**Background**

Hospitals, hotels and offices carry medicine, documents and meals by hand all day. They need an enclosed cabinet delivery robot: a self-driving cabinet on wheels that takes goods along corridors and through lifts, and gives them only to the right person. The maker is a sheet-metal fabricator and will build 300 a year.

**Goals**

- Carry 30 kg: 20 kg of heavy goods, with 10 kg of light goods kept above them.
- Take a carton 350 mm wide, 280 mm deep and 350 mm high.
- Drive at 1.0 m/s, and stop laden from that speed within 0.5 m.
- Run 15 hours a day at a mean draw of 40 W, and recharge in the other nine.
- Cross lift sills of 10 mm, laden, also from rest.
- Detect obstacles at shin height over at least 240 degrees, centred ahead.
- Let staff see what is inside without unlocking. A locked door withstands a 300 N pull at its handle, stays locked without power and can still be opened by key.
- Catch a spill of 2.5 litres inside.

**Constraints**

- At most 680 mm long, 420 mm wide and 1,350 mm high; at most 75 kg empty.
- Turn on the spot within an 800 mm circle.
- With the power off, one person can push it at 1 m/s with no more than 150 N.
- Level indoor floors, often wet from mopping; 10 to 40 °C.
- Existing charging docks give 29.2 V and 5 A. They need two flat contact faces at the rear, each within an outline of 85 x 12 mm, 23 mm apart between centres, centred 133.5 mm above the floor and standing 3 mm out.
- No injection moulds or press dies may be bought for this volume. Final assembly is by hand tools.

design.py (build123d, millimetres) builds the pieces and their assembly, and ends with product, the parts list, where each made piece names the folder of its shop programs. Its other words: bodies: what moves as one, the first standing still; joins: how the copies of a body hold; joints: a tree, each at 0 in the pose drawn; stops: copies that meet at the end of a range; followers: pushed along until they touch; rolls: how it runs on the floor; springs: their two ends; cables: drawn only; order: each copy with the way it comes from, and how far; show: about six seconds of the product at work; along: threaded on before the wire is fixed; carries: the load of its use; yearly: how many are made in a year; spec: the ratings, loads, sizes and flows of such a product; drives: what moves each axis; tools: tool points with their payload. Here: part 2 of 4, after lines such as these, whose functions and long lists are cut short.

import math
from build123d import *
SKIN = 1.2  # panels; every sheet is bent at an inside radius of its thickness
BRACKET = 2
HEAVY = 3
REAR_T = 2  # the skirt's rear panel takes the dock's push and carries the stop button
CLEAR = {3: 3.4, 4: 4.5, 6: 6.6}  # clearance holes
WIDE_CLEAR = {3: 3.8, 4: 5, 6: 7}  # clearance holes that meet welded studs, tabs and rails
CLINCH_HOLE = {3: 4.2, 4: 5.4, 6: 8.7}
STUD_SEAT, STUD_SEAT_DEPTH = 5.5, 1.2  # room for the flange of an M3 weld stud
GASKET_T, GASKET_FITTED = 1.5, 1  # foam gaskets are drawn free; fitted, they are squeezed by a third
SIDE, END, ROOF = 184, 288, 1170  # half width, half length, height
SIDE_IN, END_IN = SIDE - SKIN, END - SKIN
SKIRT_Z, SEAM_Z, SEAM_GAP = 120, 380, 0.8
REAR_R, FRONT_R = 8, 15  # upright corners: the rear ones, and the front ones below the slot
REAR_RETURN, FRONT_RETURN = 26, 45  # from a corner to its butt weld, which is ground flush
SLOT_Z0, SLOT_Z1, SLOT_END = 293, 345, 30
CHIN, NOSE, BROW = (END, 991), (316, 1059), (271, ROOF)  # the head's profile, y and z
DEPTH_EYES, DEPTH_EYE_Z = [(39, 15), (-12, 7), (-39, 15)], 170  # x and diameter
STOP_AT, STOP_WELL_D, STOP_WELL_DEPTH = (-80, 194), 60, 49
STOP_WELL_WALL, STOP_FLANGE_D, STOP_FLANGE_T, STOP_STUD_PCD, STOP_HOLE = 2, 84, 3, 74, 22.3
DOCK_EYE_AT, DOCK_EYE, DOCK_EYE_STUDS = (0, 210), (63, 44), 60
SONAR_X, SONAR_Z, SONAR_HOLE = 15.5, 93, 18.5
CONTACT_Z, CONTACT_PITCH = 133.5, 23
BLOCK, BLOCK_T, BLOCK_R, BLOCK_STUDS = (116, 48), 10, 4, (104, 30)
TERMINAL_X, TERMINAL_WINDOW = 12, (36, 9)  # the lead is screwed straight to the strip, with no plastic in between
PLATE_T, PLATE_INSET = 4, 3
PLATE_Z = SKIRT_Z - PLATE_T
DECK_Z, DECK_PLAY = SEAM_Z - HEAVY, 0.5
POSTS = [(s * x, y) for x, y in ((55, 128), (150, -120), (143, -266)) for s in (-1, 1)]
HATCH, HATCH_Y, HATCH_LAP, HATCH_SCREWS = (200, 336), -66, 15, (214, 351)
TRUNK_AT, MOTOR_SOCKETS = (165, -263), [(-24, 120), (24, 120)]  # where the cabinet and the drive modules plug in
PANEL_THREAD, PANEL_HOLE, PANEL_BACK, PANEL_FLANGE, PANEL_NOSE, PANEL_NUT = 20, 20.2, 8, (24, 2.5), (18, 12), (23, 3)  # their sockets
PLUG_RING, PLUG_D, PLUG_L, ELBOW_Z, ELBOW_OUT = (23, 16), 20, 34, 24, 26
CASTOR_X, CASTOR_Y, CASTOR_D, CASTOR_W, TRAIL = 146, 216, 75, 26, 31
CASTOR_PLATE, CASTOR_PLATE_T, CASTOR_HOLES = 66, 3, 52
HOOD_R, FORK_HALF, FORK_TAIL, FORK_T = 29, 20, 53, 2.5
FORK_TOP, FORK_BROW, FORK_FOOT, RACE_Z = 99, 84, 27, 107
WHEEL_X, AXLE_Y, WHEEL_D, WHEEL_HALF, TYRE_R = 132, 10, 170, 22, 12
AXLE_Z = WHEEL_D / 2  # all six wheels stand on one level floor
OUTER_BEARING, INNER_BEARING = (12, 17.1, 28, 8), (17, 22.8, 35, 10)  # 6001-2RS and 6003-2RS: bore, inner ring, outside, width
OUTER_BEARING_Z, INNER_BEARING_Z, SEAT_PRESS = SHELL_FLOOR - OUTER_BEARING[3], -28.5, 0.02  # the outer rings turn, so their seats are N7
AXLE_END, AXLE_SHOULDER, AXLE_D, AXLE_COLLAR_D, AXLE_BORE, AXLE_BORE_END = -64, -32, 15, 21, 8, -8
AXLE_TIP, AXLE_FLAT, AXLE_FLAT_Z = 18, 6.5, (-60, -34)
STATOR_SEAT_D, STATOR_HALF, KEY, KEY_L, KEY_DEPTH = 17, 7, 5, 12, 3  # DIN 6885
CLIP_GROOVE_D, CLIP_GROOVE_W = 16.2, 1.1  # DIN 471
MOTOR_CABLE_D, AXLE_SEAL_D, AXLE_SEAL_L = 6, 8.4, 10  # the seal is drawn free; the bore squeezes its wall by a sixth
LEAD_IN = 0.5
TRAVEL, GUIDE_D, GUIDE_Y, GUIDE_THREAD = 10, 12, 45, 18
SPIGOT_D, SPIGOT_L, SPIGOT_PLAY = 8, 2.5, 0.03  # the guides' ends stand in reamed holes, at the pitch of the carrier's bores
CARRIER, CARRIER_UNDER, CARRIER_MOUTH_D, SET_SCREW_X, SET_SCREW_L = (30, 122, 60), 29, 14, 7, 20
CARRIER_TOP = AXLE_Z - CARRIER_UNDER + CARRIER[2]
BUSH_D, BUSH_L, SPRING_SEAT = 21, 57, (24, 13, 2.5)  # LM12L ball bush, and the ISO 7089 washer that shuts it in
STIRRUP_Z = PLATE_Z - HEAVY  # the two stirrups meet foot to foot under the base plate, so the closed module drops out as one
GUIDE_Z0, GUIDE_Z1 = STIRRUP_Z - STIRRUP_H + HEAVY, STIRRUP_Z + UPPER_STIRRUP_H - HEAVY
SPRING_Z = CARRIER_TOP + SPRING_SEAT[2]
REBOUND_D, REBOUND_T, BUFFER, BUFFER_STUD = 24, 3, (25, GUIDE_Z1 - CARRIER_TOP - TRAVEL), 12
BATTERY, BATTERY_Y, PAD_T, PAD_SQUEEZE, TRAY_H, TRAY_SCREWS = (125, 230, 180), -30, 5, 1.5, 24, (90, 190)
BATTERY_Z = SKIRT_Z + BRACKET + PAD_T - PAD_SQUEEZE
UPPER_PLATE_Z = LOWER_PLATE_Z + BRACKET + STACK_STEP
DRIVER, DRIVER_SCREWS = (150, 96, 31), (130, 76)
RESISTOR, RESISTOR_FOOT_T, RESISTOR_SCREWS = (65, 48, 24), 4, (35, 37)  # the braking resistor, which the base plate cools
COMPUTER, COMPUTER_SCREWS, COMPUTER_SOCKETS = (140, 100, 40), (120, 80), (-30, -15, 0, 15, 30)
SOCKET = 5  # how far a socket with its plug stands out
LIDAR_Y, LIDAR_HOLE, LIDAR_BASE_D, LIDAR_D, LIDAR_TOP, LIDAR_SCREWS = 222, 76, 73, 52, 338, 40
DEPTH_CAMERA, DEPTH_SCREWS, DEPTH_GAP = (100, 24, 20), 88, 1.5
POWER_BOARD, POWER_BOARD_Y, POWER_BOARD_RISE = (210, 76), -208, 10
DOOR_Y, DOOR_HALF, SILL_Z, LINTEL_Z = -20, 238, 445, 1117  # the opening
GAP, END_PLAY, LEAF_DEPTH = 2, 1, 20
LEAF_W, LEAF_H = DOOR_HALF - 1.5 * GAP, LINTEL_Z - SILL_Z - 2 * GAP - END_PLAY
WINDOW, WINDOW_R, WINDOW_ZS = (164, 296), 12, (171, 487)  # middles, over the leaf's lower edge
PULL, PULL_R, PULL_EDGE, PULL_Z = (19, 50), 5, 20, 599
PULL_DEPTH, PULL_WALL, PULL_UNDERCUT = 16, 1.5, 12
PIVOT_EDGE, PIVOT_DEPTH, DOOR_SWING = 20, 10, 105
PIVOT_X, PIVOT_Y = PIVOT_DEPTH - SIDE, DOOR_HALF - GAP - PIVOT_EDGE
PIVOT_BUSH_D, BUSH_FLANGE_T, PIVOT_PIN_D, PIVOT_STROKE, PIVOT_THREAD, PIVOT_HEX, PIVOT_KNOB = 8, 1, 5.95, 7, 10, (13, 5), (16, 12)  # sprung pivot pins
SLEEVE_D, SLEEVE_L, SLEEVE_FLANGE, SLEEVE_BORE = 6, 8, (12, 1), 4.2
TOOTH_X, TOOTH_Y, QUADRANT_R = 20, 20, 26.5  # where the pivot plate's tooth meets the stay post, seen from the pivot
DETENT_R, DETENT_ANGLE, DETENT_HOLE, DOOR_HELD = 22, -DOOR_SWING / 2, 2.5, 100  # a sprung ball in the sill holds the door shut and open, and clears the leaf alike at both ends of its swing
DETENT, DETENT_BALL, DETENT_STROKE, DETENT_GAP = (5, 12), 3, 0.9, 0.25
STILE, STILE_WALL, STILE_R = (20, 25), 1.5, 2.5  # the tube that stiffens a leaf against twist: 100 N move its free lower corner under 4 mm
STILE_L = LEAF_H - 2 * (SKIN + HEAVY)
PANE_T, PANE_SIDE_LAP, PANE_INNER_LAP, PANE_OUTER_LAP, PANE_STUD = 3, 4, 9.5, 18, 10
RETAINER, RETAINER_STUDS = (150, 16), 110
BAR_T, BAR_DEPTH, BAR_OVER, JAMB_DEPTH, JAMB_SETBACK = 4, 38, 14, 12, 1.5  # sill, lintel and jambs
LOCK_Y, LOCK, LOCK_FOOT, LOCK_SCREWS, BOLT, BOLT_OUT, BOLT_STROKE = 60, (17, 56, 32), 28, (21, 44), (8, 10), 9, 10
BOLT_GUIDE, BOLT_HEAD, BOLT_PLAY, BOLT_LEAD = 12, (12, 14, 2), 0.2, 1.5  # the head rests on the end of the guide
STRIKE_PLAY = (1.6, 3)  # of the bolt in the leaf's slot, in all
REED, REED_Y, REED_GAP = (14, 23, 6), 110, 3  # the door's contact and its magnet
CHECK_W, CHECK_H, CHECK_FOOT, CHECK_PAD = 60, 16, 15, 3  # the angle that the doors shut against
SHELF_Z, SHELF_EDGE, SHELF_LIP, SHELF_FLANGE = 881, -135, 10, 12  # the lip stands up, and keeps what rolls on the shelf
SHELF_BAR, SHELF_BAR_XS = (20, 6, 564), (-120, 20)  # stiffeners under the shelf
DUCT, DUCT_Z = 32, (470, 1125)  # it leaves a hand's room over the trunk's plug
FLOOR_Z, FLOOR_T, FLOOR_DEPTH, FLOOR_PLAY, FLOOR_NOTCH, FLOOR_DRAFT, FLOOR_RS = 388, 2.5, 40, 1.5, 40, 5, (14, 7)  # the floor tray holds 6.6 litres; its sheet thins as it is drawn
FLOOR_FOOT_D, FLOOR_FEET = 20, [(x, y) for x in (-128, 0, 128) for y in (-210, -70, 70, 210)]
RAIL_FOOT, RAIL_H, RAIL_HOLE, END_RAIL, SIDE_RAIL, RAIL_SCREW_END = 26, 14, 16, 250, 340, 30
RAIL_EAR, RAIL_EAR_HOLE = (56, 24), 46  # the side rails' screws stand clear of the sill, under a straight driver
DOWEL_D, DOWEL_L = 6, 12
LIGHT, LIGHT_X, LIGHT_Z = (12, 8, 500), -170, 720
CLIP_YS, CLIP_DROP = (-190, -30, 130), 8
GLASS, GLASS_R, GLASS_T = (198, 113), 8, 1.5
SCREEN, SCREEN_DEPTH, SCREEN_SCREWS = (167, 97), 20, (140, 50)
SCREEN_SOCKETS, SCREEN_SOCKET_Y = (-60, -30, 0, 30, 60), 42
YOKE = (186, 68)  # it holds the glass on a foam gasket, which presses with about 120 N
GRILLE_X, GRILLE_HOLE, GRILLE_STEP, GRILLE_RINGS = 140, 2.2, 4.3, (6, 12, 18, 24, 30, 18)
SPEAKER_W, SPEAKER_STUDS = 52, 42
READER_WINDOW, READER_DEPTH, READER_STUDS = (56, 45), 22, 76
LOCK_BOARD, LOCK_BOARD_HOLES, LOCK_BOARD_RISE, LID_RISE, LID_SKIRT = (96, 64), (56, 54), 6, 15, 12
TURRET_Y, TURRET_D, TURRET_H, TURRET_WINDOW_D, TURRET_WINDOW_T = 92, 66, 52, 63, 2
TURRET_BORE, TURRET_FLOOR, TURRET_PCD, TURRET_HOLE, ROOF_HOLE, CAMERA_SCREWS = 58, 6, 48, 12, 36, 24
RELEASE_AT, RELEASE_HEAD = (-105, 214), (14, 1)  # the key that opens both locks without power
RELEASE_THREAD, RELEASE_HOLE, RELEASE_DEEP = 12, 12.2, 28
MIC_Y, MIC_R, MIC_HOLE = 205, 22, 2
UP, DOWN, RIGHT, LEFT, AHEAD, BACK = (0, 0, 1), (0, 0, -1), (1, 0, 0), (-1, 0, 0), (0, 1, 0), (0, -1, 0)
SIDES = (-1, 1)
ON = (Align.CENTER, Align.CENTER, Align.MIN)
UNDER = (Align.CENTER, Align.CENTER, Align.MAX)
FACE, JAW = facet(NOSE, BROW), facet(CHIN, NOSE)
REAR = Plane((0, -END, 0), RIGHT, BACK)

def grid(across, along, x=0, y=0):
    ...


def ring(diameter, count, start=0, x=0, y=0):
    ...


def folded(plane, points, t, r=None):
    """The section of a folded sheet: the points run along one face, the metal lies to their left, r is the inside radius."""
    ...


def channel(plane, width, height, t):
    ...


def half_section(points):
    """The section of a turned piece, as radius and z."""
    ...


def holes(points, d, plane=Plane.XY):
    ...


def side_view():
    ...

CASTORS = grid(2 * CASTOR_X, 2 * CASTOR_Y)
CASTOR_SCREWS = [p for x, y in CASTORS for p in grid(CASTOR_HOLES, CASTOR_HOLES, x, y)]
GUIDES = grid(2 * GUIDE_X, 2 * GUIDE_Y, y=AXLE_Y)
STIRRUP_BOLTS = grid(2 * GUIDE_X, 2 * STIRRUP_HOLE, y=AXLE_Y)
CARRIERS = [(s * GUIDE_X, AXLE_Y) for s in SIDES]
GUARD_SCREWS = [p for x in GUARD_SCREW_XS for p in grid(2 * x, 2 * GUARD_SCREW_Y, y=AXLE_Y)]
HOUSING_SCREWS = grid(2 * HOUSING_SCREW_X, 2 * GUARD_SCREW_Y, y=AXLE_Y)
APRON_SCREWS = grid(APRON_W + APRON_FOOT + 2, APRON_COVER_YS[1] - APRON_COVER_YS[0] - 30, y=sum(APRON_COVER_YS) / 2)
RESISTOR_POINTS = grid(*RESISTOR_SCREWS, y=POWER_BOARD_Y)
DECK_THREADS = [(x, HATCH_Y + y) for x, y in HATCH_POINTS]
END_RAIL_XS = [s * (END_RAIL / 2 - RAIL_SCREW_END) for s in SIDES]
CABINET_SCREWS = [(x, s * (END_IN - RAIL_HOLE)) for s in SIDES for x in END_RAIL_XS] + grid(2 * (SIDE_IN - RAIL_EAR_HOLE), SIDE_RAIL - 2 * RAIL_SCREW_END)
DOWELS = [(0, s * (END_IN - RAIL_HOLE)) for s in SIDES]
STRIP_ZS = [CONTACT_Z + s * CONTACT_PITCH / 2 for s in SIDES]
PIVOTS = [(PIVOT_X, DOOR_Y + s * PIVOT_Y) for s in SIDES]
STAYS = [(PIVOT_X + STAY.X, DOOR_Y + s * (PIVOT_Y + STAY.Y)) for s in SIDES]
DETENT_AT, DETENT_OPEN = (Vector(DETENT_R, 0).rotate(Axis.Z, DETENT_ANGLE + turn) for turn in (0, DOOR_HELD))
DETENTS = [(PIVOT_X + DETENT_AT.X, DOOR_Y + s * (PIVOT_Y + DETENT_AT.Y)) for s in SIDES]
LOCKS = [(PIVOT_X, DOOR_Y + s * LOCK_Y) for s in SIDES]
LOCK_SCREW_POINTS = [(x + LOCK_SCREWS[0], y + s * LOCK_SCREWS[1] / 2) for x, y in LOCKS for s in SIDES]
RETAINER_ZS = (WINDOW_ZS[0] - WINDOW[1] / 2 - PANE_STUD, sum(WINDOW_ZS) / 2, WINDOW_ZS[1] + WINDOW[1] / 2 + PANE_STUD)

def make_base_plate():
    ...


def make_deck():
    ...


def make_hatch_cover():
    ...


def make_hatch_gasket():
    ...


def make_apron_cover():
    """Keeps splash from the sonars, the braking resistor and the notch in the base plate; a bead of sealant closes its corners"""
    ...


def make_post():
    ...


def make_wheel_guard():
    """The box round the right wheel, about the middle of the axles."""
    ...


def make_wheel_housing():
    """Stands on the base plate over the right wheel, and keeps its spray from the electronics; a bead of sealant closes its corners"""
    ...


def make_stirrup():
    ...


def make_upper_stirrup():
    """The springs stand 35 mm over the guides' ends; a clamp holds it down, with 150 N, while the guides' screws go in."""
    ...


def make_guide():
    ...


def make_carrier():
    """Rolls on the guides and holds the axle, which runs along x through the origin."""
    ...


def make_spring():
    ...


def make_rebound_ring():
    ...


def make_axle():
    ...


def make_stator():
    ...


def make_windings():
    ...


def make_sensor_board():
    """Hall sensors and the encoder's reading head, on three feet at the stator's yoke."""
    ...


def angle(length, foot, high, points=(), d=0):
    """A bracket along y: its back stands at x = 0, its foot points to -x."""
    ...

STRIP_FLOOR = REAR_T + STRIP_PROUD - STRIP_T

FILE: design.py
# ================================================================ cabinet
def make_door_wall():
    plan = [(-SIDE, NOSE[0]), (-SIDE, -END), (REAR_RETURN - SIDE, -END)]
    with BuildPart() as wall:
        extrude(folded(Plane.XY.offset(SEAM_Z), plan, SKIN, REAR_R - SKIN), ROOF - SEAM_Z)
        extrude(side_view(), SIDE + 1, both=True, mode=Mode.INTERSECT)
        with BuildSketch(Plane.YZ.offset(-SIDE)):
            with Locations((DOOR_Y, (SILL_Z + LINTEL_Z) / 2)):
                Rectangle(2 * DOOR_HALF, LINTEL_Z - SILL_Z)
        extrude(amount=SKIN, mode=Mode.SUBTRACT)
    return wall.part


def make_back_wall():
    """The rear wall and the right one; the right one is plain"""
    plan = [(REAR_RETURN - SIDE, -END), (SIDE, -END), (SIDE, NOSE[0])]
    with BuildPart() as wall:
        extrude(folded(Plane.XY.offset(SEAM_Z), plan, SKIN, REAR_R - SKIN), ROOF - SEAM_Z)
        extrude(side_view(), SIDE + 1, both=True, mode=Mode.INTERSECT)
    return wall.part


def make_hood():
    """Front wall, head and roof in one strip."""
    top = Plane.XY.offset(ROOF)
    with BuildPart() as hood:
        extrude(folded(Plane.YZ, [(END, SEAM_Z), CHIN, NOSE, BROW, (-END_IN, ROOF)], SKIN), SIDE_IN, both=True)
        fillet(hood.edges().filter_by(Axis.Z).group_by(Axis.Y)[0], REAR_R - SKIN)
        with BuildSketch(FACE):
            RectangleRounded(SCREEN[0] + 1, SCREEN[1] + 1, 2)
            with Locations((-GRILLE_X, 0), (GRILLE_X, 0)):
                Circle(GRILLE_HOLE / 2)
                for k, count in enumerate(GRILLE_RINGS, 1):
                    with PolarLocations(k * GRILLE_STEP, count):
                        Circle(GRILLE_HOLE / 2)
        extrude(amount=2 * SKIN, both=True, mode=Mode.SUBTRACT)
        with BuildSketch(JAW):
            RectangleRounded(*READER_WINDOW, 1)
        extrude(amount=2 * SKIN, both=True, mode=Mode.SUBTRACT)
        for points, d in (([(0, TURRET_Y)], ROOF_HOLE), (ring(TURRET_PCD, 3, 90, y=TURRET_Y), CLEAR[3]), ([RELEASE_AT], RELEASE_HOLE), (ring(2 * MIC_R, 4, y=MIC_Y), MIC_HOLE)):
            extrude(holes(points, d, top), -SKIN, mode=Mode.SUBTRACT)
    return hood.part


def make_shelf():
    """What runs over its lip drips into the floor tray; a bead of sealant closes its gaps at the walls and the duct"""
    bend, low = 2 * SKIN, SHELF_Z - SHELF_FLANGE
    with BuildPart() as shelf:
        extrude(folded(Plane.XZ, [(SIDE_IN, low), (SIDE_IN, SHELF_Z), (SHELF_EDGE + SKIN, SHELF_Z), (SHELF_EDGE + SKIN, SHELF_Z + SHELF_LIP)], SKIN), END_IN - bend, both=True)
        extrude(folded(Plane.YZ.offset(SHELF_EDGE + bend), [(END_IN, low), (END_IN, SHELF_Z), (-END_IN, SHELF_Z), (-END_IN, low)], SKIN), SIDE_IN - SHELF_EDGE - 2 * bend)
        with Locations((SIDE_IN, -END_IN, SHELF_Z)):
            Box(2 * DUCT + 1, 2 * DUCT + 1, 3 * SHELF_FLANGE, mode=Mode.SUBTRACT)  # the duct passes here
    return shelf.part


def make_shelf_bar():
    with BuildPart() as bar:
        Box(*SHELF_BAR, align=ON)
    return bar.part


def floor_form(inset, rise=0):
    """The floor tray as a solid, inset from its outside; its rim clears the sill, the walls and the duct."""
    x0, x1, y1 = BAR_DEPTH - SIDE_IN + FLOOR_PLAY, SIDE_IN - FLOOR_PLAY, END_IN - FLOOR_PLAY
    shrink = inset + (FLOOR_DEPTH - inset) * math.tan(math.radians(FLOOR_DRAFT))
    with BuildPart() as form:
        with BuildSketch(Plane.XY.offset(inset)) as plan:
            Polygon((x0, -y1), (x1 - FLOOR_NOTCH, -y1), (x1 - FLOOR_NOTCH, FLOOR_NOTCH - y1), (x1, FLOOR_NOTCH - y1), (x1, y1), (x0, y1), align=None)
            fillet(plan.vertices(), FLOOR_RS[0])
            offset(amount=-shrink)
        extrude(amount=FLOOR_DEPTH - inset + rise, taper=-FLOOR_DRAFT)
        fillet(form.edges().group_by(Axis.Z)[0], FLOOR_RS[1] - inset)
    return form.part


def make_floor_tray():
    """Catches what is spilt, and lifts out to be washed"""
    with BuildPart() as tray:
        add(floor_form(0))
        add(floor_form(FLOOR_T, 1), mode=Mode.SUBTRACT)
    return tray.part


def make_duct():
    """Closes the rear right corner over the trunk; that corner is its origin."""
    with BuildPart() as duct:
        extrude(folded(Plane.XY, [(0, DUCT), (-DUCT, DUCT), (-DUCT, 0)], SKIN), DUCT_Z[1] - DUCT_Z[0])
    return duct.part


def make_end_rail():
    with BuildPart() as rail:
        add(angle(END_RAIL, RAIL_FOOT, RAIL_H, [(-RAIL_HOLE, y) for y in END_RAIL_XS], WIDE_CLEAR[6]))
        with BuildSketch():
            with Locations((-RAIL_HOLE, 0)):
                SlotOverall(DOWEL_D + 1.3, DOWEL_D + 0.3)  # the dowel finds the cabinet's place across the robot
        extrude(amount=BRACKET, mode=Mode.SUBTRACT)
    return rail.part


def make_side_rail():
    ys = [y for _, y in CABINET_SCREWS[-2:]]
    with BuildPart() as rail:
        add(angle(SIDE_RAIL, RAIL_FOOT, RAIL_H))
        with BuildSketch():
            with Locations(*[(-RAIL_EAR[0], y) for y in ys]):
                RectangleRounded(RAIL_EAR[0] - RAIL_HOLE, RAIL_EAR[1], 5, align=(Align.MIN, Align.CENTER))
        extrude(amount=BRACKET)
        extrude(holes([(-RAIL_EAR_HOLE, y) for y in ys], WIDE_CLEAR[6]), BRACKET, mode=Mode.SUBTRACT)
    return rail.part


def door_bar():
    """Sill or lintel, with the robot's x and y. The welding jig holds both by their pivot holes, in line and true to the opening."""
    with BuildPart() as bar:
        with BuildSketch() as plan:
            with Locations((-SIDE_IN, DOOR_Y)):
                Rectangle(BAR_DEPTH, 2 * (DOOR_HALF + BAR_OVER), align=(Align.MIN, Align.CENTER))
            fillet(plan.vertices().group_by(Axis.X)[-1], 5)
        extrude(amount=BAR_T)
        for points, d in ((PIVOTS, PIVOT_THREAD), (STAYS, 4)):
            extrude(holes(points, d), BAR_T, mode=Mode.SUBTRACT)
    return bar.part


def make_sill():
    with BuildPart() as sill:
        add(door_bar())
        extrude(holes(DETENTS, DETENT[0]), BAR_T, mode=Mode.SUBTRACT)
    return sill.part


def make_lintel():
    with BuildPart() as lintel:
        add(door_bar())
        with BuildSketch():
            with Locations(*LOCKS):
                RectangleRounded(BOLT[0] + 1, BOLT[1] + 1, 0.5)
        extrude(amount=BAR_T, mode=Mode.SUBTRACT)
        extrude(holes(LOCK_SCREW_POINTS, CLEAR[3]), BAR_T, mode=Mode.SUBTRACT)
    return lintel.part


def make_jamb():
    with BuildPart() as jamb:
        Box(JAMB_DEPTH, HEAVY, LINTEL_Z - SILL_Z, align=ON)
    return jamb.part


def make_door_check():
    return angle(CHECK_W, CHECK_FOOT, CHECK_H)


def make_door_pad():
    with BuildPart() as pad:
        with BuildSketch():
            RectangleRounded(CHECK_W - 4, CHECK_H - 2 * BRACKET, 2)
        extrude(amount=CHECK_PAD)
    return pad.part


def make_screen_yoke():
    """Draws the screen against the head from inside; z = 0 is its back, the legs point to +z."""
    with BuildPart() as yoke:
        extrude(channel(Plane.XZ, YOKE[0], SCREEN_DEPTH - GASKET_FITTED + BRACKET - SKIN, BRACKET), YOKE[1] / 2, both=True)
        extrude(holes(grid(*SCREEN_SCREWS), CLEAR[3]), BRACKET, mode=Mode.SUBTRACT)
        extrude(holes(grid(*LOCK_BOARD_HOLES), 4.2), BRACKET, mode=Mode.SUBTRACT)
    return yoke.part


def make_screen_gasket():
    with BuildPart() as gasket:
        with BuildSketch():
            RectangleRounded(GLASS[0] - 2, GLASS[1] - 2, GLASS_R - 1)
            RectangleRounded(SCREEN[0] + 3, SCREEN[1] + 3, 3, mode=Mode.SUBTRACT)
        extrude(amount=GASKET_T)
    return gasket.part


def make_board_lid():
    with BuildPart() as lid:
        extrude(channel(Plane.YZ, LOCK_BOARD[1] + 9, LID_SKIRT, SKIN), LOCK_BOARD[0] / 2 + 2, both=True)
        extrude(holes(grid(*LOCK_BOARD_HOLES), CLEAR[3]), SKIN, mode=Mode.SUBTRACT)
    return lid.part


def turret_inside():
    seat, step = TURRET_WINDOW_D / 2 + 0.1, TURRET_H - TURRET_WINDOW_T
    return [(seat, TURRET_H), (seat, step), (TURRET_BORE / 2, step), (TURRET_BORE / 2, TURRET_FLOOR), (TURRET_HOLE / 2, TURRET_FLOOR)]


def make_turret():
    r = TURRET_D / 2
    with BuildPart() as turret:
        revolve(half_section([(TURRET_HOLE / 2, 0), (r, 0), (r, TURRET_H - LEAD_IN), (r - LEAD_IN, TURRET_H), *turret_inside()]))
        extrude(holes(ring(TURRET_PCD, 3, 90), 3), TURRET_FLOOR, mode=Mode.SUBTRACT)
        extrude(holes(ring(CAMERA_SCREWS, 2), CLEAR[3]), TURRET_FLOOR, mode=Mode.SUBTRACT)
    return turret.part


def make_turret_window():
    """Dark acrylic that passes infrared."""
    with BuildPart() as window:
        Cylinder(TURRET_WINDOW_D / 2, TURRET_WINDOW_T, align=ON)
    return window.part


# ================================================================ doors
def strike(z):
    """The slot that the lock's bolt enters"""
    with BuildSketch(Plane.XY.offset(z)) as slot:
        with Locations((0, LOCK_Y - PIVOT_Y)):
            RectangleRounded(BOLT[0] + STRIKE_PLAY[0], BOLT[1] + STRIKE_PLAY[1], 0.5)
    return slot.sketch


def make_front_leaf():
    """About its lower pivot: x runs inward, y toward the jamb."""
    bend, face, free = 2 * SKIN, -PIVOT_DEPTH, PIVOT_EDGE - LEAF_W
    back, middle = face + LEAF_DEPTH, PIVOT_EDGE - LEAF_W / 2
    with BuildPart() as leaf:
        extrude(folded(Plane.XY.offset(bend), [(back, PIVOT_EDGE), (face, PIVOT_EDGE), (face, free), (back, free)], SKIN), LEAF_H - 2 * bend)
        extrude(folded(Plane.XZ.offset(bend - PIVOT_EDGE), [(back, LEAF_H), (face, LEAF_H), (face, 0), (back, 0)], SKIN), LEAF_W - 2 * bend)
        with BuildSketch(Plane.YZ.offset(face)):
            with Locations(*[(middle, z) for z in WINDOW_ZS]):
                RectangleRounded(*WINDOW, WINDOW_R)
            with Locations((free + PULL_EDGE, PULL_Z)):
                RectangleRounded(*PULL, PULL_R)
        extrude(amount=SKIN, mode=Mode.SUBTRACT)
        extrude(holes([(0, 0)], PIVOT_BUSH_D + 0.4), LEAF_H, mode=Mode.SUBTRACT)
        extrude(strike(LEAF_H), -SKIN, mode=Mode.SUBTRACT)
    return leaf.part


def make_rear_leaf():
    with BuildPart() as leaf:
        add(mirror_image(make_front_leaf()))
    return leaf.part


def mirror_image(part):
    return part.mirror(Plane.XZ)


def make_pivot_plate():
    """Runs along a leaf's end, from the stile to the free edge. Its quadrant rides on the detent, and its tooth meets the stay post. x runs inward, y toward the jamb."""
    clear, back, top = 2 * SKIN + 0.1, LEAF_DEPTH - PIVOT_DEPTH, TOOTH_Y + 1.5
    face, edge, free = clear - PIVOT_DEPTH, PIVOT_EDGE - clear, PIVOT_EDGE - LEAF_W + clear
    with BuildPart() as plate:
        with BuildSketch() as plan:
            Circle(QUADRANT_R)
            Rectangle(TOOTH_X, top, align=Align.MIN)
            Polygon((0, free), (2 * QUADRANT_R, free), (2 * QUADRANT_R, top), (back + 0.3, top), (back + 0.3, edge), (0, edge), align=None, mode=Mode.INTERSECT)
            Polygon((face, free), (back, free), (back, edge), (face, edge), align=None)
            fillet(plan.vertices(), 1)
            Circle(PIVOT_BUSH_D / 2, mode=Mode.SUBTRACT)
        extrude(amount=HEAVY)
        extrude(strike(0), HEAVY, mode=Mode.SUBTRACT)
        extrude(holes([DETENT_AT, DETENT_OPEN], DETENT_HOLE), HEAVY, mode=Mode.SUBTRACT)
    return plate.part


def make_stile():
    with BuildPart() as stile:
        with BuildSketch():
            RectangleRounded(*STILE, STILE_R)
            RectangleRounded(STILE[0] - 2 * STILE_WALL, STILE[1] - 2 * STILE_WALL, STILE_R - STILE_WALL, mode=Mode.SUBTRACT)
        extrude(amount=STILE_L)
    return stile.part


def sleeve_outside():
    r, (flange, t) = SLEEVE_D / 2, SLEEVE_FLANGE
    return [(r - 0.3, SLEEVE_L), (r, SLEEVE_L - 0.3), (r, t), (flange / 2, t), (flange / 2, 0)]


def make_sleeve():
    """A door's stay post."""
    with BuildPart() as sleeve:
        revolve(half_section([*sleeve_outside(), (SLEEVE_BORE / 2, 0), (SLEEVE_BORE / 2, SLEEVE_L)]))
    return sleeve.part


def make_pane():
    """About the middle of its window; +y is the end away from the door's middle rail."""
    with BuildPart() as pane:
        with BuildSketch():
            with Locations((0, (PANE_OUTER_LAP - PANE_INNER_LAP) / 2)):
                RectangleRounded(WINDOW[0] + 2 * PANE_SIDE_LAP, WINDOW[1] + PANE_OUTER_LAP + PANE_INNER_LAP, 6)
        extrude(amount=PANE_T)
        extrude(holes(grid(RETAINER_STUDS, WINDOW[1] + 2 * PANE_STUD), 6), PANE_T, mode=Mode.SUBTRACT)
    return pane.part


def make_retainer():
    with BuildPart() as retainer:
        with BuildSketch():
            RectangleRounded(*RETAINER, 3)
        extrude(amount=SKIN)
        extrude(holes([(s * RETAINER_STUDS / 2, 0) for s in SIDES], WIDE_CLEAR[3]), SKIN, mode=Mode.SUBTRACT)
    return retainer.part


def make_pull():
    """A pocket bonded behind the leaf; a finger hooks behind its upper or lower lip, and presses that against the leaf."""
    long = PULL[1] + 2 * PULL_UNDERCUT
    with BuildPart() as pull:
        with BuildSketch():
            RectangleRounded(PULL[0] + 2 * PULL_WALL, long + 2 * PULL_WALL, PULL_R + PULL_WALL)
        extrude(amount=PULL_DEPTH + PULL_WALL)
        with BuildSketch(Plane.XY.offset(PULL_DEPTH)):
            RectangleRounded(PULL[0], long, PULL_R)
        extrude(amount=PULL_WALL - PULL_DEPTH, mode=Mode.SUBTRACT)
        with BuildSketch():
            RectangleRounded(*PULL, PULL_R)
        extrude(amount=PULL_WALL, mode=Mode.SUBTRACT)
    return pull.part


# ================================================================ bought units
def make_castor_plate():
    """The castor's three parts share an origin on the floor under the swivel; the wheel trails at -y."""
    with BuildPart() as plate:
        with BuildSketch(Plane.XY.offset(PLATE_Z)):
            RectangleRounded(CASTOR_PLATE, CASTOR_PLATE, 6)
            with GridLocations(CASTOR_HOLES, CASTOR_HOLES, 2, 2):
                Circle(CLEAR[6] / 2, mode=Mode.SUBTRACT)
        extrude(amount=-CASTOR_PLATE_T)
        with Locations((0, 0, RACE_Z)):
            Cylinder(HOOD_R - 2, PLATE_Z - RACE_Z, align=ON)
            Cylinder(6, 6, align=UNDER)  # kingpin
    return plate.part


def fork_plan(z, inset):
    with BuildSketch(Plane.XY.offset(z)) as plan:
        Circle(HOOD_R - inset)
        Rectangle(2 * (FORK_HALF - inset), FORK_TAIL + inset, align=(Align.CENTER, Align.MAX))
        fillet(plan.vertices().filter_by_position(Axis.Y, -HOOD_R, -10), 20)
    return plan.sketch


def make_castor_fork():
    with BuildPart() as fork:
        extrude(fork_plan(FORK_FOOT, 0), FORK_TOP - FORK_FOOT)
        with BuildSketch(Plane.XZ.offset(TRAIL)):  # the tail's rounded shoulders
            with Locations((0, FORK_TOP)):
                Rectangle(3 * FORK_HALF, 20)
            with Locations((0, FORK_TOP - 20)):
                RectangleRounded(2 * FORK_HALF, 40, 6, mode=Mode.SUBTRACT)
        extrude(amount=FORK_TAIL, mode=Mode.SUBTRACT)
        extrude(fork_plan(FORK_FOOT, FORK_T), FORK_TOP - FORK_FOOT - 2 * FORK_T, mode=Mode.SUBTRACT)
        with BuildSketch(Plane.YZ):  # the hood is cut away on a slant
            Polygon((10 - TRAIL, FORK_FOOT), (HOOD_R + 1, FORK_FOOT), (HOOD_R + 1, FORK_BROW + 1), align=None)
        extrude(amount=HOOD_R + 1, both=True, mode=Mode.SUBTRACT)
        with Locations((0, 0, FORK_TOP)):
            Cylinder(HOOD_R - 0.5, RACE_Z - FORK_TOP, align=ON)
        with Locations((0, 0, RACE_Z)):
            Cylinder(6.05, 6.1, align=UNDER, mode=Mode.SUBTRACT)
        with Locations(Location((0, -TRAIL, CASTOR_D / 2), (0, 90, 0))):  # the axle rivet
            Cylinder(4, 2 * FORK_HALF)
            for s in SIDES:
                with Locations((0, 0, s * (FORK_HALF + 0.5))):
                    Cylinder(7, 4)
    return fork.part


def make_castor_wheel():
    with BuildPart() as wheel:
        with Locations(Location((0, -TRAIL, CASTOR_D / 2), (0, 90, 0))):
            Cylinder(CASTOR_D / 2, CASTOR_W)
            fillet(wheel.edges().filter_by(GeomType.CIRCLE), 11)
            Cylinder(10, 2 * (FORK_HALF - FORK_T) - 0.6)
            Cylinder(4.05, 2 * FORK_HALF, mode=Mode.SUBTRACT)
    return wheel.part


def sockets(plane, points, size=(12, 9)):
    """The outlines of a unit's sockets with their keyed plugs."""
    with BuildSketch(plane) as outlines:
        with Locations(*points):
            Rectangle(*size)
    return outlines.sketch


BATTERY_SOCKET, BATTERY_DATA = (45, 125), (-30, 125)  # x and height, on its rear and on its front end


def make_battery():
    with BuildPart() as battery:
        Box(*BATTERY, align=ON)
        fillet(battery.edges(), 3)
        extrude(sockets(Plane.XZ.offset(BATTERY[1] / 2), [BATTERY_SOCKET], (18, 10)), SOCKET)
        extrude(sockets(Plane.XZ.offset(-BATTERY[1] / 2), [BATTERY_DATA]), -SOCKET)
    return battery.part


DRIVER_SOCKET_Z, DRIVER_MOTOR_Z, DRIVER_SUPPLY_Y, DRIVER_BUS_Y = 20, 25.5, -18, 30


def make_driver():
    with BuildPart() as driver:
        Box(*DRIVER, align=ON)
        with Locations((0, 0, DRIVER[2])):
            with GridLocations(0, 12, 1, 7):
                Box(DRIVER[0], 7, 5, align=UNDER, mode=Mode.SUBTRACT)  # cooling ribs
        extrude(sockets(Plane.XZ.offset(DRIVER[1] / 2), [(x, DRIVER_MOTOR_Z) for x, _ in MOTOR_SOCKETS], (26, 10)), SOCKET)
        extrude(sockets(Plane.YZ.offset(-DRIVER[0] / 2), [(DRIVER_SUPPLY_Y, DRIVER_SOCKET_Z)]), -SOCKET)  # the stop input
        extrude(sockets(Plane.YZ.offset(DRIVER[0] / 2), [(y, DRIVER_SOCKET_Z) for y in (DRIVER_SUPPLY_Y, DRIVER_BUS_Y)], (18, 10)), SOCKET)
        extrude(holes(grid(*DRIVER_SCREWS), 4), 8, mode=Mode.SUBTRACT)
    return driver.part


def make_computer():
    with BuildPart() as computer:
        Box(*COMPUTER, align=ON)
        with Locations((0, 0, COMPUTER[2])):
            with GridLocations(12, 0, 11, 1):
                Box(7, COMPUTER[1], 8, align=UNDER, mode=Mode.SUBTRACT)  # cooling ribs
        extrude(sockets(Plane.YZ, [(y, COMPUTER[2] / 2) for y in COMPUTER_SOCKETS]), COMPUTER[0] / 2 + SOCKET, both=True)
        extrude(sockets(Plane.XZ.offset(COMPUTER[1] / 2), [(s * BATTERY_DATA[0], COMPUTER[2] / 2) for s in SIDES]), SOCKET)
        extrude(holes(grid(*COMPUTER_SCREWS), 4), 8, mode=Mode.SUBTRACT)
    return computer.part


def make_braking_resistor():
    long, wide, high = RESISTOR
    with BuildPart() as resistor:
        Box(long, wide, RESISTOR_FOOT_T, align=ON)
        Box(long, 27, high, align=ON)
        fillet(resistor.edges().filter_by(Axis.X).group_by(Axis.Z)[-1], 6)
        extrude(holes(grid(*RESISTOR_SCREWS), CLEAR[4]), RESISTOR_FOOT_T, mode=Mode.SUBTRACT)
    return resistor.part


def make_panel_socket():
    """Its flange lies on z = 0, and the plug comes from +z; its key and contacts are not drawn"""
    (flange, t), (nose, long) = PANEL_FLANGE, PANEL_NOSE
    with BuildPart() as socket:
        Cylinder(PANEL_THREAD / 2, PANEL_BACK, align=UNDER)
        Cylinder(flange / 2, t, align=ON)
        Cylinder(nose / 2, long, align=ON)
    return socket.part


def make_trunk_plug():
    """With the origin of its socket."""
    with BuildPart() as plug:
        Cylinder(PLUG_RING[0] / 2, PLUG_RING[1], align=ON)
        Cylinder(PLUG_D / 2, PLUG_L, align=ON)
        chamfer(plug.edges().group_by(Axis.Z)[-1], 2)
        Cylinder(PLUG_RING[0], PANEL_FLANGE[1] + 2, align=ON, mode=Mode.SUBTRACT)
        Cylinder(PANEL_NOSE[0] / 2, PANEL_NOSE[1], align=ON, mode=Mode.SUBTRACT)
    return plug.part


def make_motor_plug():
    with BuildPart() as plug:
        add(make_trunk_plug())
        extrude(holes([(0, ELBOW_Z)], 2 * MOTOR_CABLE_D, Plane.YZ), ELBOW_OUT)
    return plug.part


LIDAR_Z, LIDAR_SOCKET_Z = UPPER_PLATE_Z + BRACKET, 14


def make_lidar():
    with BuildPart() as lidar:
        Cylinder(LIDAR_D / 2, LIDAR_TOP - LIDAR_Z, align=ON)
        fillet(lidar.edges().group_by(Axis.Z)[-1], 3)
        Cylinder(LIDAR_BASE_D / 2, SLOT_Z0 - LIDAR_Z, align=ON)
        extrude(sockets(Plane.YZ, [(0, LIDAR_SOCKET_Z)]), LIDAR_BASE_D / 2 + SOCKET)
        extrude(holes(grid(LIDAR_SCREWS, LIDAR_SCREWS), 3), 8, mode=Mode.SUBTRACT)
    return lidar.part


def make_depth_camera():
    with BuildPart() as camera:
        Box(*DEPTH_CAMERA)
        for x, d in DEPTH_EYES:
            extrude(holes([(x, 0)], d - 2, Plane.XZ.offset(-DEPTH_CAMERA[1] / 2)), 1, mode=Mode.SUBTRACT)
        extrude(sockets(Plane.YZ, [(0, 0)]), -DEPTH_CAMERA[0] / 2 - SOCKET)
        extrude(holes([(s * DEPTH_SCREWS / 2, 0) for s in SIDES], 3, Plane.XY.offset(DEPTH_CAMERA[2] / 2)), -8, mode=Mode.SUBTRACT)
    return camera.part


EAR_T = 3  # the ears of a unit that sits on weld studs


def windowed_unit(window, proud, depth, studs):
    """A sensor that looks out through a window in a panel; z = 0 lies against the panel's inside."""
    with BuildPart() as unit:
        Box(window[0] + 4, window[1] + 4, depth, align=UNDER)
        with BuildSketch():
            RectangleRounded(window[0] - 0.6, window[1] - 0.6, 1)
        extrude(amount=proud)
        with BuildSketch():
            SlotCenterPoint((0, 0), studs[0], 10)
        extrude(amount=-EAR_T)
        extrude(holes(studs, WIDE_CLEAR[3]), -EAR_T, mode=Mode.SUBTRACT)
        extrude(holes(studs, STUD_SEAT), -STUD_SEAT_DEPTH, mode=Mode.SUBTRACT)
        extrude(sockets(Plane.XY.offset(-depth), [(0, 0)]), -SOCKET)
    return unit.part


DOCK_EYE_EARS, DOCK_EYE_DEPTH = [(0, s * DOCK_EYE_STUDS / 2) for s in SIDES], 20
READER_EARS = [(s * READER_STUDS / 2, 0) for s in SIDES]


def make_dock_camera():
    return windowed_unit(DOCK_EYE, REAR_T, DOCK_EYE_DEPTH, DOCK_EYE_EARS)


def make_reader():
    return windowed_unit(READER_WINDOW, 0.2, READER_DEPTH, READER_EARS)


SONAR_DEPTH = 20


def make_sonar():
    """A transducer in its push-in sleeve."""
    with BuildPart() as sonar:
        Cylinder(12, 2, align=ON)
        fillet(sonar.edges().group_by(Axis.Z)[-1], 1)
        Cylinder(SONAR_HOLE / 2, SONAR_DEPTH, align=UNDER)
        with Locations((0, 0, 2)):
            Cylinder(8, 5, align=UNDER, mode=Mode.SUBTRACT)
    return sonar.part


def make_screen():
    with BuildPart() as screen:
        with BuildSketch():
            RectangleRounded(*GLASS, GLASS_R)
        extrude(amount=GLASS_T)
        with BuildSketch():
            RectangleRounded(*SCREEN, 2)
        extrude(amount=-SCREEN_DEPTH)
        back = Plane.XY.offset(-SCREEN_DEPTH)
        extrude(sockets(back, [(x, s * SCREEN_SOCKET_Y) for x in SCREEN_SOCKETS for s in SIDES], (12, 7)), -SOCKET)
        extrude(holes(grid(*SCREEN_SCREWS), 3, back), 8, mode=Mode.SUBTRACT)
    return screen.part


SPEAKER_DEPTH = 30


def make_speaker():
    """z = 0 is the face of its gasket."""
    studs = grid(SPEAKER_STUDS, SPEAKER_STUDS)
    with BuildPart() as speaker:
        with BuildSketch():
            RectangleRounded(SPEAKER_W, SPEAKER_W, 5)
        extrude(amount=-EAR_T)
        revolve(half_section([(0, -SPEAKER_DEPTH), (20, -SPEAKER_DEPTH), (20, -18), (14, -18), (24, -EAR_T), (0, -EAR_T)]))
        revolve(half_section([(0, -8), (7, -11), (23, 0), (0, 0)]), mode=Mode.SUBTRACT)  # the cone
        extrude(holes(studs, WIDE_CLEAR[3]), -EAR_T, mode=Mode.SUBTRACT)
        extrude(holes(studs, STUD_SEAT), -STUD_SEAT_DEPTH, mode=Mode.SUBTRACT)
    return speaker.part


def make_roof_camera():
    with BuildPart() as camera:
        Box(32, 32, 18, align=ON)
        Cylinder(8, 40, align=ON)
        extrude(holes(ring(CAMERA_SCREWS, 2), 3), 8, mode=Mode.SUBTRACT)
    return camera.part


PUCK_T = 8  # antennas and microphone array


def make_antenna():
    with BuildPart() as antenna:
        Cylinder(15, PUCK_T, align=ON)
        fillet(antenna.edges().group_by(Axis.Z)[-1], 3)
    return antenna.part


def make_microphones():
    with BuildPart() as array:
        Cylinder(MIC_R + 8, PUCK_T, align=UNDER)
        extrude(holes(ring(2 * MIC_R, 4), 3), -2, mode=Mode.SUBTRACT)
    return array.part


def make_light():
    with BuildPart() as light:
        Box(*LIGHT, align=(Align.CENTER, Align.MIN, Align.CENTER))
        fillet(light.edges().filter_by(Axis.Z).group_by(Axis.Y)[-1], 4)
    return light.part


def make_lock_body():
    """About the bolt, standing on the lintel."""
    with BuildPart() as lock:
        Box(*LOCK, align=ON)
        Box(LOCK_FOOT, LOCK[1], 6, align=(Align.MIN, Align.CENTER, Align.MIN))
        Box(BOLT[0] + BOLT_PLAY, BOLT[1] + BOLT_PLAY, BOLT_GUIDE, align=ON, mode=Mode.SUBTRACT)
        with Locations((0, 0, BOLT_GUIDE)):
            Box(BOLT_HEAD[0] + 1, BOLT_HEAD[1] + 1, BOLT_HEAD[2] + BOLT_STROKE, align=ON, mode=Mode.SUBTRACT)
        extrude(holes([(LOCK_SCREWS[0], s * LOCK_SCREWS[1] / 2) for s in SIDES], 3), 6, mode=Mode.SUBTRACT)
    return lock.part


def make_lock_bolt():
    """A dead bolt: square where it crosses the gap over the door, and held out by the lock's self-locking screw."""
    with BuildPart() as bolt:
        with Locations((0, 0, BOLT_GUIDE)):
            Box(*BOLT, BOLT_GUIDE + BAR_T + BOLT_OUT, align=UNDER)
            chamfer(bolt.edges().group_by(Axis.Z)[0], BOLT_LEAD)
            Box(*BOLT_HEAD, align=ON)
    return bolt.part


def make_key_release():
    """Its key winds in two Bowden cables, which free the bolts and lift them; its plug and drum are drawn as part of the barrel"""
    with BuildPart() as release:
        Cylinder(RELEASE_HEAD[0] / 2, RELEASE_HEAD[1], align=ON)
        chamfer(release.edges().group_by(Axis.Z)[-1], 0.4)
        Cylinder(RELEASE_THREAD / 2, RELEASE_DEEP, align=UNDER)
        Box(1.5, 6, 20, mode=Mode.SUBTRACT)  # the keyway
    return release.part


def make_pivot_body():
    """Its hexagon seats on z = 0; the end of its thread stands through the bar and bears the door."""
    with BuildPart() as body:
        extrude(hexagon(PIVOT_HEX[0]), PIVOT_HEX[1])
        Cylinder(PIVOT_THREAD / 2, BAR_T + GAP - BUSH_FLANGE_T, align=UNDER)
        Cylinder(PIVOT_PIN_D / 2 + 0.02, 4 * PIVOT_HEX[1], mode=Mode.SUBTRACT)
    return body.part


def make_pivot_pin():
    """A spring in its body holds it out; its knob, inside the cabinet, draws it back to hang or change a door."""
    with BuildPart() as pin:
        with Locations((0, 0, PIVOT_HEX[1])):
            Cylinder(PIVOT_PIN_D / 2, PIVOT_HEX[1] + BAR_T + GAP - BUSH_FLANGE_T + PIVOT_STROKE, align=UNDER)
            chamfer(pin.edges().group_by(Axis.Z)[0], 2 * LEAD_IN)
            Cylinder(PIVOT_KNOB[0] / 2, PIVOT_KNOB[1], align=ON)
        fillet(pin.edges().group_by(Axis.Z)[-1], 3)
    return pin.part


def make_detent_body():
    """Its nose lies on z = 0."""
    (d, long), lip = DETENT, 0.2
    with BuildPart() as body:
        Cylinder(d / 2, long, align=UNDER)
        chamfer(body.edges().filter_by(GeomType.CIRCLE), 0.4)
        Cylinder(DETENT_BALL / 2 - 0.03, lip, align=UNDER, mode=Mode.SUBTRACT)  # rolled in, it keeps the ball
        with Locations((0, 0, -lip)):
            Cylinder(DETENT_BALL / 2 + 0.05, 0.6 * long, align=UNDER, mode=Mode.SUBTRACT)
        with Locations((0, 0, -long)):
            Box(2 * d, 0.8, 0.9, align=ON, mode=Mode.SUBTRACT)
    return body.part


def make_detent_ball():
    with BuildPart() as ball:
        with Locations((0, 0, DETENT_STROKE - DETENT_BALL / 2)):
            Sphere(DETENT_BALL / 2)
    return ball.part


def make_reed():
    """The case of a door contact, and of its magnet."""
    with BuildPart() as reed:
        Box(*REED, align=UNDER)
        fillet(reed.edges().filter_by(Axis.Z), 2)
    return reed.part

def make_clip():
    with BuildPart() as clip:
        Box(22, 20, 1.5, align=UNDER)
        Box(19, 8, 2 * CLIP_DROP - 1, align=UNDER)
        with Locations((0, 0, -CLIP_DROP)):
            Box(16, 8, 11, mode=Mode.SUBTRACT)
    return clip.part


STOP_RISE, STOP_TRAVEL, STOP_DEEP, STOP_NECK = 39, 5, 47, 13  # the stop button


def make_stop_body():
    with BuildPart() as body:
        Cylinder(14.75, 11, align=ON)
        fillet(body.edges().group_by(Axis.Z)[-1], 1.2)
        Cylinder(11, STOP_NECK, align=UNDER)
        with Locations((0, 0, 11)):
            Cylinder(9.15, 2 * STOP_TRAVEL + 2, mode=Mode.SUBTRACT)
    return body.part


def make_stop_head():
    with BuildPart() as head:
        with Locations((0, 0, STOP_RISE)):
            Cylinder(15, 19, align=UNDER)
            fillet(head.edges().group_by(Axis.Z)[-1], 6)
            Cylinder(9, STOP_RISE - 10.2, align=UNDER)
    return head.part


def make_stop_nut():
    with BuildPart() as nut:
        with BuildSketch(Plane.XY.offset(-STOP_WELL_WALL)):
            Circle(14.5)
            with PolarLocations(14.5, 12):
                Circle(1.5, mode=Mode.SUBTRACT)
            Circle(11, mode=Mode.SUBTRACT)
        extrude(amount=-6)
    return nut.part


def make_stop_contacts():
    with BuildPart() as contacts:
        with Locations((0, 0, -STOP_NECK)):
            Box(29.5, 29.5, 6, align=UNDER)
            with GridLocations(10, 0, 2, 1):
                Box(9.7, 38, STOP_DEEP - STOP_NECK, align=UNDER)
    return contacts.part


BUTTON_HEAD_H, BUTTON_TRAVEL, BUTTON_DEEP = 2.2, 3, 37  # the power button


def make_power_body():
    with BuildPart() as body:
        Cylinder(12.5, BUTTON_HEAD_H, align=ON)
        chamfer(body.edges().group_by(Axis.Z)[-1], 0.8)
        Cylinder(11, 16, align=UNDER)
        Cylinder(10, 30, align=UNDER)
        with GridLocations(5.5, 0, 3, 1):
            Box(0.5, 2.8, BUTTON_DEEP, align=UNDER)  # solder tabs
        with Locations((0, 0, BUTTON_HEAD_H)):
            Cylinder(8.6, 2.6 + BUTTON_TRAVEL, align=UNDER, mode=Mode.SUBTRACT)
    return body.part


def make_power_button():
    with BuildPart() as button:
        with Locations((0, 0, BUTTON_HEAD_H - 2.5)):
            Cylinder(8.5, 2.8, align=ON)
        fillet(button.edges().group_by(Axis.Z)[-1], 0.25)
    return button.part


JACK_DEEP = 18.5


def make_jack():
    with BuildPart() as jack:
        Cylinder(6.9, 2, align=ON)
        chamfer(jack.edges().group_by(Axis.Z)[-1], 0.5)
        Cylinder(6, 14, align=UNDER)
        with GridLocations(0, 4, 1, 3):
            Box(2.2, 0.4, JACK_DEEP, align=UNDER)  # solder tags
        with Locations((0, 0, 2)):
            Cylinder(3.15, 10, align=UNDER, mode=Mode.SUBTRACT)
        with Locations((0, 0, 1)):
            Cylinder(1.2, 10, align=UNDER)
    return jack.part


# ================================================================ standard parts
def tube(outside, bore, length):
    with BuildPart() as part:
        with BuildSketch():
            Circle(outside / 2)
            Circle(bore / 2, mode=Mode.SUBTRACT)
        extrude(amount=length)
    return part.part


def hexagon(across, z=0):
    with BuildSketch(Plane.XY.offset(z)) as outline:
        RegularPolygon(across / 2, 6, major_radius=False)
    return outline.sketch


def make_screw(d, length):
    """ISO 7380."""
    head, high, key = {3: (5.7, 1.65, 2), 4: (7.6, 2.2, 2.5), 6: (10.5, 3.3, 4)}[d]
    with BuildPart() as screw:
        revolve(half_section([(0, -length), (0.4 * d, -length), (d / 2, 0.1 * d - length), (d / 2, 0), (head / 2, 0), (head / 2, 0.15 * high), (0.45 * head, 0.4 * high), (0.22 * head, high), (0, high)]))
        extrude(hexagon(key, high), -0.6 * high, mode=Mode.SUBTRACT)
    return screw.part


def make_set_screw(d, length):
    with BuildPart() as screw:
        Cylinder(d / 2, length, align=UNDER)
        chamfer(screw.edges().group_by(Axis.Z)[0], 0.1 * d)
        extrude(hexagon(d / 2), -3.9, mode=Mode.SUBTRACT)
    return screw.part


def make_nut(d, across, high):
    with BuildPart() as nut:
        extrude(hexagon(across), high)
        Cylinder(d / 2, high, align=ON, mode=Mode.SUBTRACT)
    return nut.part


def make_lock_nut(d, across, body, high):
    """ISO 10511."""
    with BuildPart() as nut:
        extrude(hexagon(across), body)
        Cylinder(0.47 * across, high, align=ON)
        Cylinder(d / 2, high, align=ON, mode=Mode.SUBTRACT)
    return nut.part


def make_clinch_nut(d, outside, high):
    with BuildPart() as nut:
        revolve(half_section([(d / 2, -0.9), (CLINCH_HOLE[d] / 2, -0.9), (CLINCH_HOLE[d] / 2, 0), (outside / 2, 0), (outside / 2, high), (d / 2, high)]))
    return nut.part


def make_standoff(d, across, length, stud):
    with BuildPart() as standoff:
        extrude(hexagon(across), length)
        Cylinder(d / 2, stud, align=UNDER)
        with Locations((0, 0, length)):
            Cylinder(d / 2, stud, align=UNDER, mode=Mode.SUBTRACT)
    return standoff.part


def make_stud(length):
    """An M3 weld stud, ISO 13918."""
    with BuildPart() as stud:
        revolve(half_section([(0, 0), (2.25, 0), (2.25, 0.75), (2, 1), (1.35, 1), (1.35, 2), (1.5, 2), (1.5, length - 0.3), (1.2, length), (0, length)]))
    return stud.part


def make_pin(d, length, align):
    with BuildPart() as pin:
        Cylinder(d / 2, length, align=align)
        chamfer(pin.edges().filter_by(GeomType.CIRCLE), 0.1 * d)
    return pin.part


def make_bush(bore, outside, length, flange):
    low = BUSH_FLANGE_T - length
    with BuildPart() as bush:
        revolve(half_section([(bore / 2, low), (outside / 2 - 0.3, low), (outside / 2, low + 0.5), (outside / 2, 0), (flange / 2, 0), (flange / 2, BUSH_FLANGE_T), (bore / 2, BUSH_FLANGE_T)]))
    return bush.part


def make_ball_bush():
    with BuildPart() as bush:
        Cylinder(BUSH_D / 2 - 0.01, BUSH_L, align=ON)
        chamfer(bush.edges().filter_by(GeomType.CIRCLE), 0.4)
        Cylinder(GUIDE_D / 2 + 0.02, BUSH_L, align=ON, mode=Mode.SUBTRACT)
    return bush.part


def make_buffer():
    with BuildPart() as buffer:
        Cylinder(BUFFER[0] / 2, BUFFER[1], align=ON)
        Cylinder(3, BUFFER_STUD, align=UNDER)
    return buffer.part


def make_foot(high):
    with BuildPart() as foot:
        Cone(0.45 * FLOOR_FOOT_D, FLOOR_FOOT_D / 2, high, align=UNDER)
        fillet(foot.edges().group_by(Axis.Z)[0], 1.5)
    return foot.part


def make_key():
    with BuildPart() as key:
        with BuildSketch():
            SlotOverall(KEY_L, KEY)
        extrude(amount=KEY)
    return key.part


def make_circlip():
    with BuildPart() as clip:
        with BuildSketch():
            with Locations((0, 0.45)):
                Circle(CLIP_GROOVE_D / 2 + 1.85)
            with Locations((0, -9)):
                Rectangle(10, 5)  # the lugs
            Circle(CLIP_GROOVE_D / 2, mode=Mode.SUBTRACT)
            Rectangle(3.3, 15, align=(Align.CENTER, Align.MAX), mode=Mode.SUBTRACT)
            with Locations((-3.35, -9.6), (3.35, -9.6)):
                Circle(0.85, mode=Mode.SUBTRACT)
        extrude(amount=1)
    return clip.part


TERMINAL_T, TERMINAL_L = 0.8, 9.5


def make_terminal():
    with BuildPart() as terminal:
        with BuildSketch():
            Circle(3.3)
            Rectangle(5.3, 3.4, align=(Align.MIN, Align.CENTER))
            Circle(1.6, mode=Mode.SUBTRACT)
        extrude(amount=TERMINAL_T)
        with BuildSketch(Plane.YZ.offset(TERMINAL_L)):
            with Locations((0, 2)):
                Circle(2)
                Circle(1.2, mode=Mode.SUBTRACT)
        extrude(amount=-4.8)
    return terminal.part


# ================================================================ places
def place(point, z=UP, x=None):
    return Location(Plane(point, x or (AHEAD if z[0] else RIGHT), z))


def level(points, z, way=UP):
    return [place((x, y, z), way) for x, y in points]


def upon(frame, points, z=0, flip=False):
    """Places in a frame; flip turns them to face its -z."""
    return [frame * Location((x, y, z), (0, 180 * flip, 0)) for x, y in points]


HUBS = [place((s * WHEEL_X, AXLE_Y, AXLE_Z), (s, 0, 0), DOWN) for s in SIDES]
SWIVELS = [Location((x, y, 0), (0, 0, 0 if y > 0 else 180)) for x, y in CASTORS]  # every wheel trails toward the middle
BACK_OUT, BACK_IN = Location(REAR), Location(REAR.offset(-REAR_T))
FACE_OUT, FACE_IN, JAW_IN = Location(FACE), Location(FACE.offset(-SKIN)), Location(JAW.offset(-SKIN))
STOP_SEAT = BACK_OUT * Pos(*STOP_AT, -STOP_WELL_DEPTH)
SCREEN_AT = FACE_OUT * Pos(0, 0, GASKET_FITTED)
YOKE_BACK = SCREEN_AT * Pos(0, 0, -SCREEN_DEPTH - BRACKET)
LOCK_BOARD_AT = YOKE_BACK * Location((0, 0, -LOCK_BOARD_RISE), (0, 180, 0))
POWER_BOARD_Z = SKIRT_Z + POWER_BOARD_RISE
CEILING, LEAF_Z, LEAF_IN = ROOF - SKIN, SILL_Z + GAP, SKIN - SIDE
LEAF_TOP = LEAF_Z + LEAF_H
LEAF_YS = [DOOR_Y + s * (GAP + LEAF_W) / 2 for s in SIDES]  # the rear door comes first in every list
CHECK_X = LEAF_DEPTH - SIDE + CHECK_PAD
HATCH_TOP = SEAM_Z + GASKET_FITTED + BRACKET
HATCH_FEET = [(x, y) for x, y in FLOOR_FEET if abs(x) < HATCH[0] / 2 and abs(y - HATCH_Y) < HATCH[1] / 2]
DECK_FEET = [p for p in FLOOR_FEET if p not in HATCH_FEET]
MOTOR_PLUGS, TRUNK_PLUG = [place((*at, PLATE_Z), DOWN, BACK) for at in MOTOR_SOCKETS], place((*TRUNK_AT, SEAM_Z), UP, AHEAD)
SERVICE_IN, DETENT_Z = Location(Plane.YZ.offset(SIDE_IN)), LEAF_Z + SKIN - DETENT_GAP
TURNED = [Location((0, AXLE_Y, 0), (0, 0, a)) for a in (180, 0)]  # the left one is the right one, turned round
BAR_Z = BATTERY_Z + BATTERY[2]
REAR_STUDS = ring(STOP_STUD_PCD, 3, 60, *STOP_AT) + [(DOCK_EYE_AT[0] + x, DOCK_EYE_AT[1] + y) for x, y in DOCK_EYE_EARS]
BLOCK_STUD_POINTS = grid(*BLOCK_STUDS, y=CONTACT_Z)
SPEAKER_STUD_POINTS = [p for s in SIDES for p in grid(SPEAKER_STUDS, SPEAKER_STUDS, s * GRILLE_X)]
PANE_STUD_POINTS = [(y + s * RETAINER_STUDS / 2, LEAF_Z + z) for y in LEAF_YS for z in RETAINER_ZS for s in SIDES]
LEAF_BACK = Location(Plane.YZ.offset(LEAF_IN))
TERMINALS = upon(BACK_IN, [(TERMINAL_X, z) for z in STRIP_ZS], STRIP_FLOOR, flip=True)


def in_hubs(z=0):
    return [hub * Pos(0, 0, z) for hub in HUBS]


def pivot_plates(s, x, y):
    """The lower and the upper plate of a door; the rear door's lie upside down."""
    return [place((x, y, z + HEAVY * (s < 0)), (0, 0, s)) for z in (LEAF_Z + SKIN, LEAF_TOP - SKIN - HEAVY)]


def both_ends(points, low, high):
    """At each point, one that stands on the lower level and one that hangs from the upper."""
    return [p for x, y in points for p in (place((x, y, low)), place((x, y, high), DOWN))]


def each(places, piece):
    return [p * piece for p in places]


if __name__ == "__main__":
    m3x6, m3x8, m3x10 = make_screw(3, 6), make_screw(3, 8), make_screw(3, 10)
    m4x6, m4x8, m4x10, m4x12 = make_screw(4, 6), make_screw(4, 8), make_screw(4, 10), make_screw(4, 12)
    m6x10, m6x12, m6x16 = make_screw(6, 10), make_screw(6, 12), make_screw(6, 16)
    nut3, nut6, clinch6, stud = make_lock_nut(3, 5.5, 2.4, 4), make_nut(6, 10, 5.2), make_clinch_nut(6, 11, 4), make_stud(8)
    assembly = Compound(children=[
        Pos(0, 0, PLATE_Z) * make_base_plate(),  # Base plate-1
        *each(level(POSTS, SKIRT_Z), make_post()),  # Post
        *each(level(POSTS, PLATE_Z, DOWN) + level(POSTS, SEAM_Z), m6x12),  # Post screw
        Pos(0, 0, DECK_Z) * make_deck(),  # Deck-1
        *each(level(DOWELS, SEAM_Z + 7 - DOWEL_L), make_pin(DOWEL_D, DOWEL_L, ON)),  # Dowel
        *each([*MOTOR_PLUGS, TRUNK_PLUG], make_panel_socket()),  # Panel socket
        *each([at * Pos(0, 0, -t - PANEL_NUT[1]) for at, t in zip([*MOTOR_PLUGS, TRUNK_PLUG], (PLATE_T, PLATE_T, HEAVY))], make_nut(PANEL_THREAD, *PANEL_NUT)),  # Socket nut
        *each(MOTOR_PLUGS, make_motor_plug()),  # Motor plug
        TRUNK_PLUG * make_trunk_plug(),  # Trunk plug-1
        Pos(0, HATCH_Y, SEAM_Z) * make_hatch_gasket(),  # Hatch gasket-1
        Pos(0, HATCH_Y, HATCH_TOP - BRACKET) * make_hatch_cover(),  # Hatch cover-1
        *each(level(DECK_THREADS, HATCH_TOP), m3x6),  # Hatch screw
        place((0, POWER_BOARD_Y, PLATE_Z), DOWN) * make_braking_resistor(),  # Braking resistor-1
        *each(level(RESISTOR_POINTS, PLATE_Z - RESISTOR_FOOT_T, DOWN), m4x8),  # Resistor screw
        Location() * make_apron_cover(),  # Apron cover-1
        *each(level(APRON_SCREWS, PLATE_Z - SKIN, DOWN), m4x6),  # Apron screw

        *each(SWIVELS, make_castor_plate()),  # Castor plate
        *each(SWIVELS, make_castor_fork()),  # Castor fork
        *each(SWIVELS, make_castor_wheel()),  # Castor wheel
        *each(level(CASTOR_SCREWS, PLATE_Z - CASTOR_PLATE_T, DOWN), m6x12),  # Castor screw
        *each(level(CASTOR_SCREWS, SKIRT_Z), clinch6),  # Castor nut

        *each(TURNED, make_wheel_guard()),  # Wheel guard
        *each(level(GUARD_SCREWS, PLATE_Z - BRACKET, DOWN), m4x6),  # Guard screw
        *each(TURNED, make_wheel_housing()),  # Wheel housing
        *each(level(HOUSING_SCREWS, SKIRT_Z + SKIN), m4x6),  # Housing screw
        *each(level(CARRIERS, STIRRUP_Z, DOWN), make_stirrup()),  # Stirrup
        *each(level(CARRIERS, STIRRUP_Z), make_upper_stirrup()),  # Upper stirrup
        *each(level(STIRRUP_BOLTS, STIRRUP_Z - HEAVY, DOWN), m6x16),  # Stirrup screw
        *each(level(STIRRUP_BOLTS, SKIRT_Z), clinch6),  # Stirrup nut
        *each(level(GUIDES, GUIDE_Z0 - SPIGOT_L), make_guide()),  # Guide
        *each(level(GUIDES, GUIDE_Z0 - HEAVY, DOWN) + level(GUIDES, GUIDE_Z1 + HEAVY), m6x16),  # Guide screw
        *each(level(GUIDES, GUIDE_Z0), make_rebound_ring()),  # Rebound ring
        *each(level(CARRIERS, CARRIER_TOP), make_buffer()),  # Bump stop
        *each(level(GUIDES, SPRING_Z), make_spring()),  # Spring
        *each(level(GUIDES, CARRIER_TOP), tube(*SPRING_SEAT)),  # Spring seat
        *each([place((*at, AXLE_Z), UP, (s, 0, 0)) for s, at in zip(SIDES, CARRIERS)], make_carrier()),  # Carrier
        *each(level(GUIDES, CARRIER_TOP - BUSH_L), make_ball_bush()),  # Guide bush
        *each(level([(x + s * SET_SCREW_X, y) for x, y in CARRIERS for s in SIDES], AXLE_Z - AXLE_FLAT - SET_SCREW_L, DOWN), make_set_screw(6, SET_SCREW_L)),  # Axle set screw

        *each(HUBS, make_axle()),  # Axle
        *each(in_hubs(AXLE_END), tube(AXLE_SEAL_D, MOTOR_CABLE_D, AXLE_SEAL_L)),  # Axle seal
        *each([hub * place((STATOR_SEAT_D / 2 - KEY_DEPTH, 0, 0), RIGHT, UP) for hub in HUBS], make_key()),  # Stator key
        *each(HUBS, make_stator()),  # Stator
        *each(HUBS, make_windings()),  # Windings
        *each(HUBS, make_sensor_board()),  # Hall and encoder board
        *each(in_hubs(STATOR_HALF), make_circlip()),  # Circlip
        *each(in_hubs(OUTER_BEARING_Z), tube(OUTER_BEARING[1], OUTER_BEARING[0], OUTER_BEARING[3])),  # Shell bearing inner ring
        *each(in_hubs(OUTER_BEARING_Z), tube(OUTER_BEARING[2], OUTER_BEARING[1] + 0.1, OUTER_BEARING[3])),  # Shell bearing outer ring
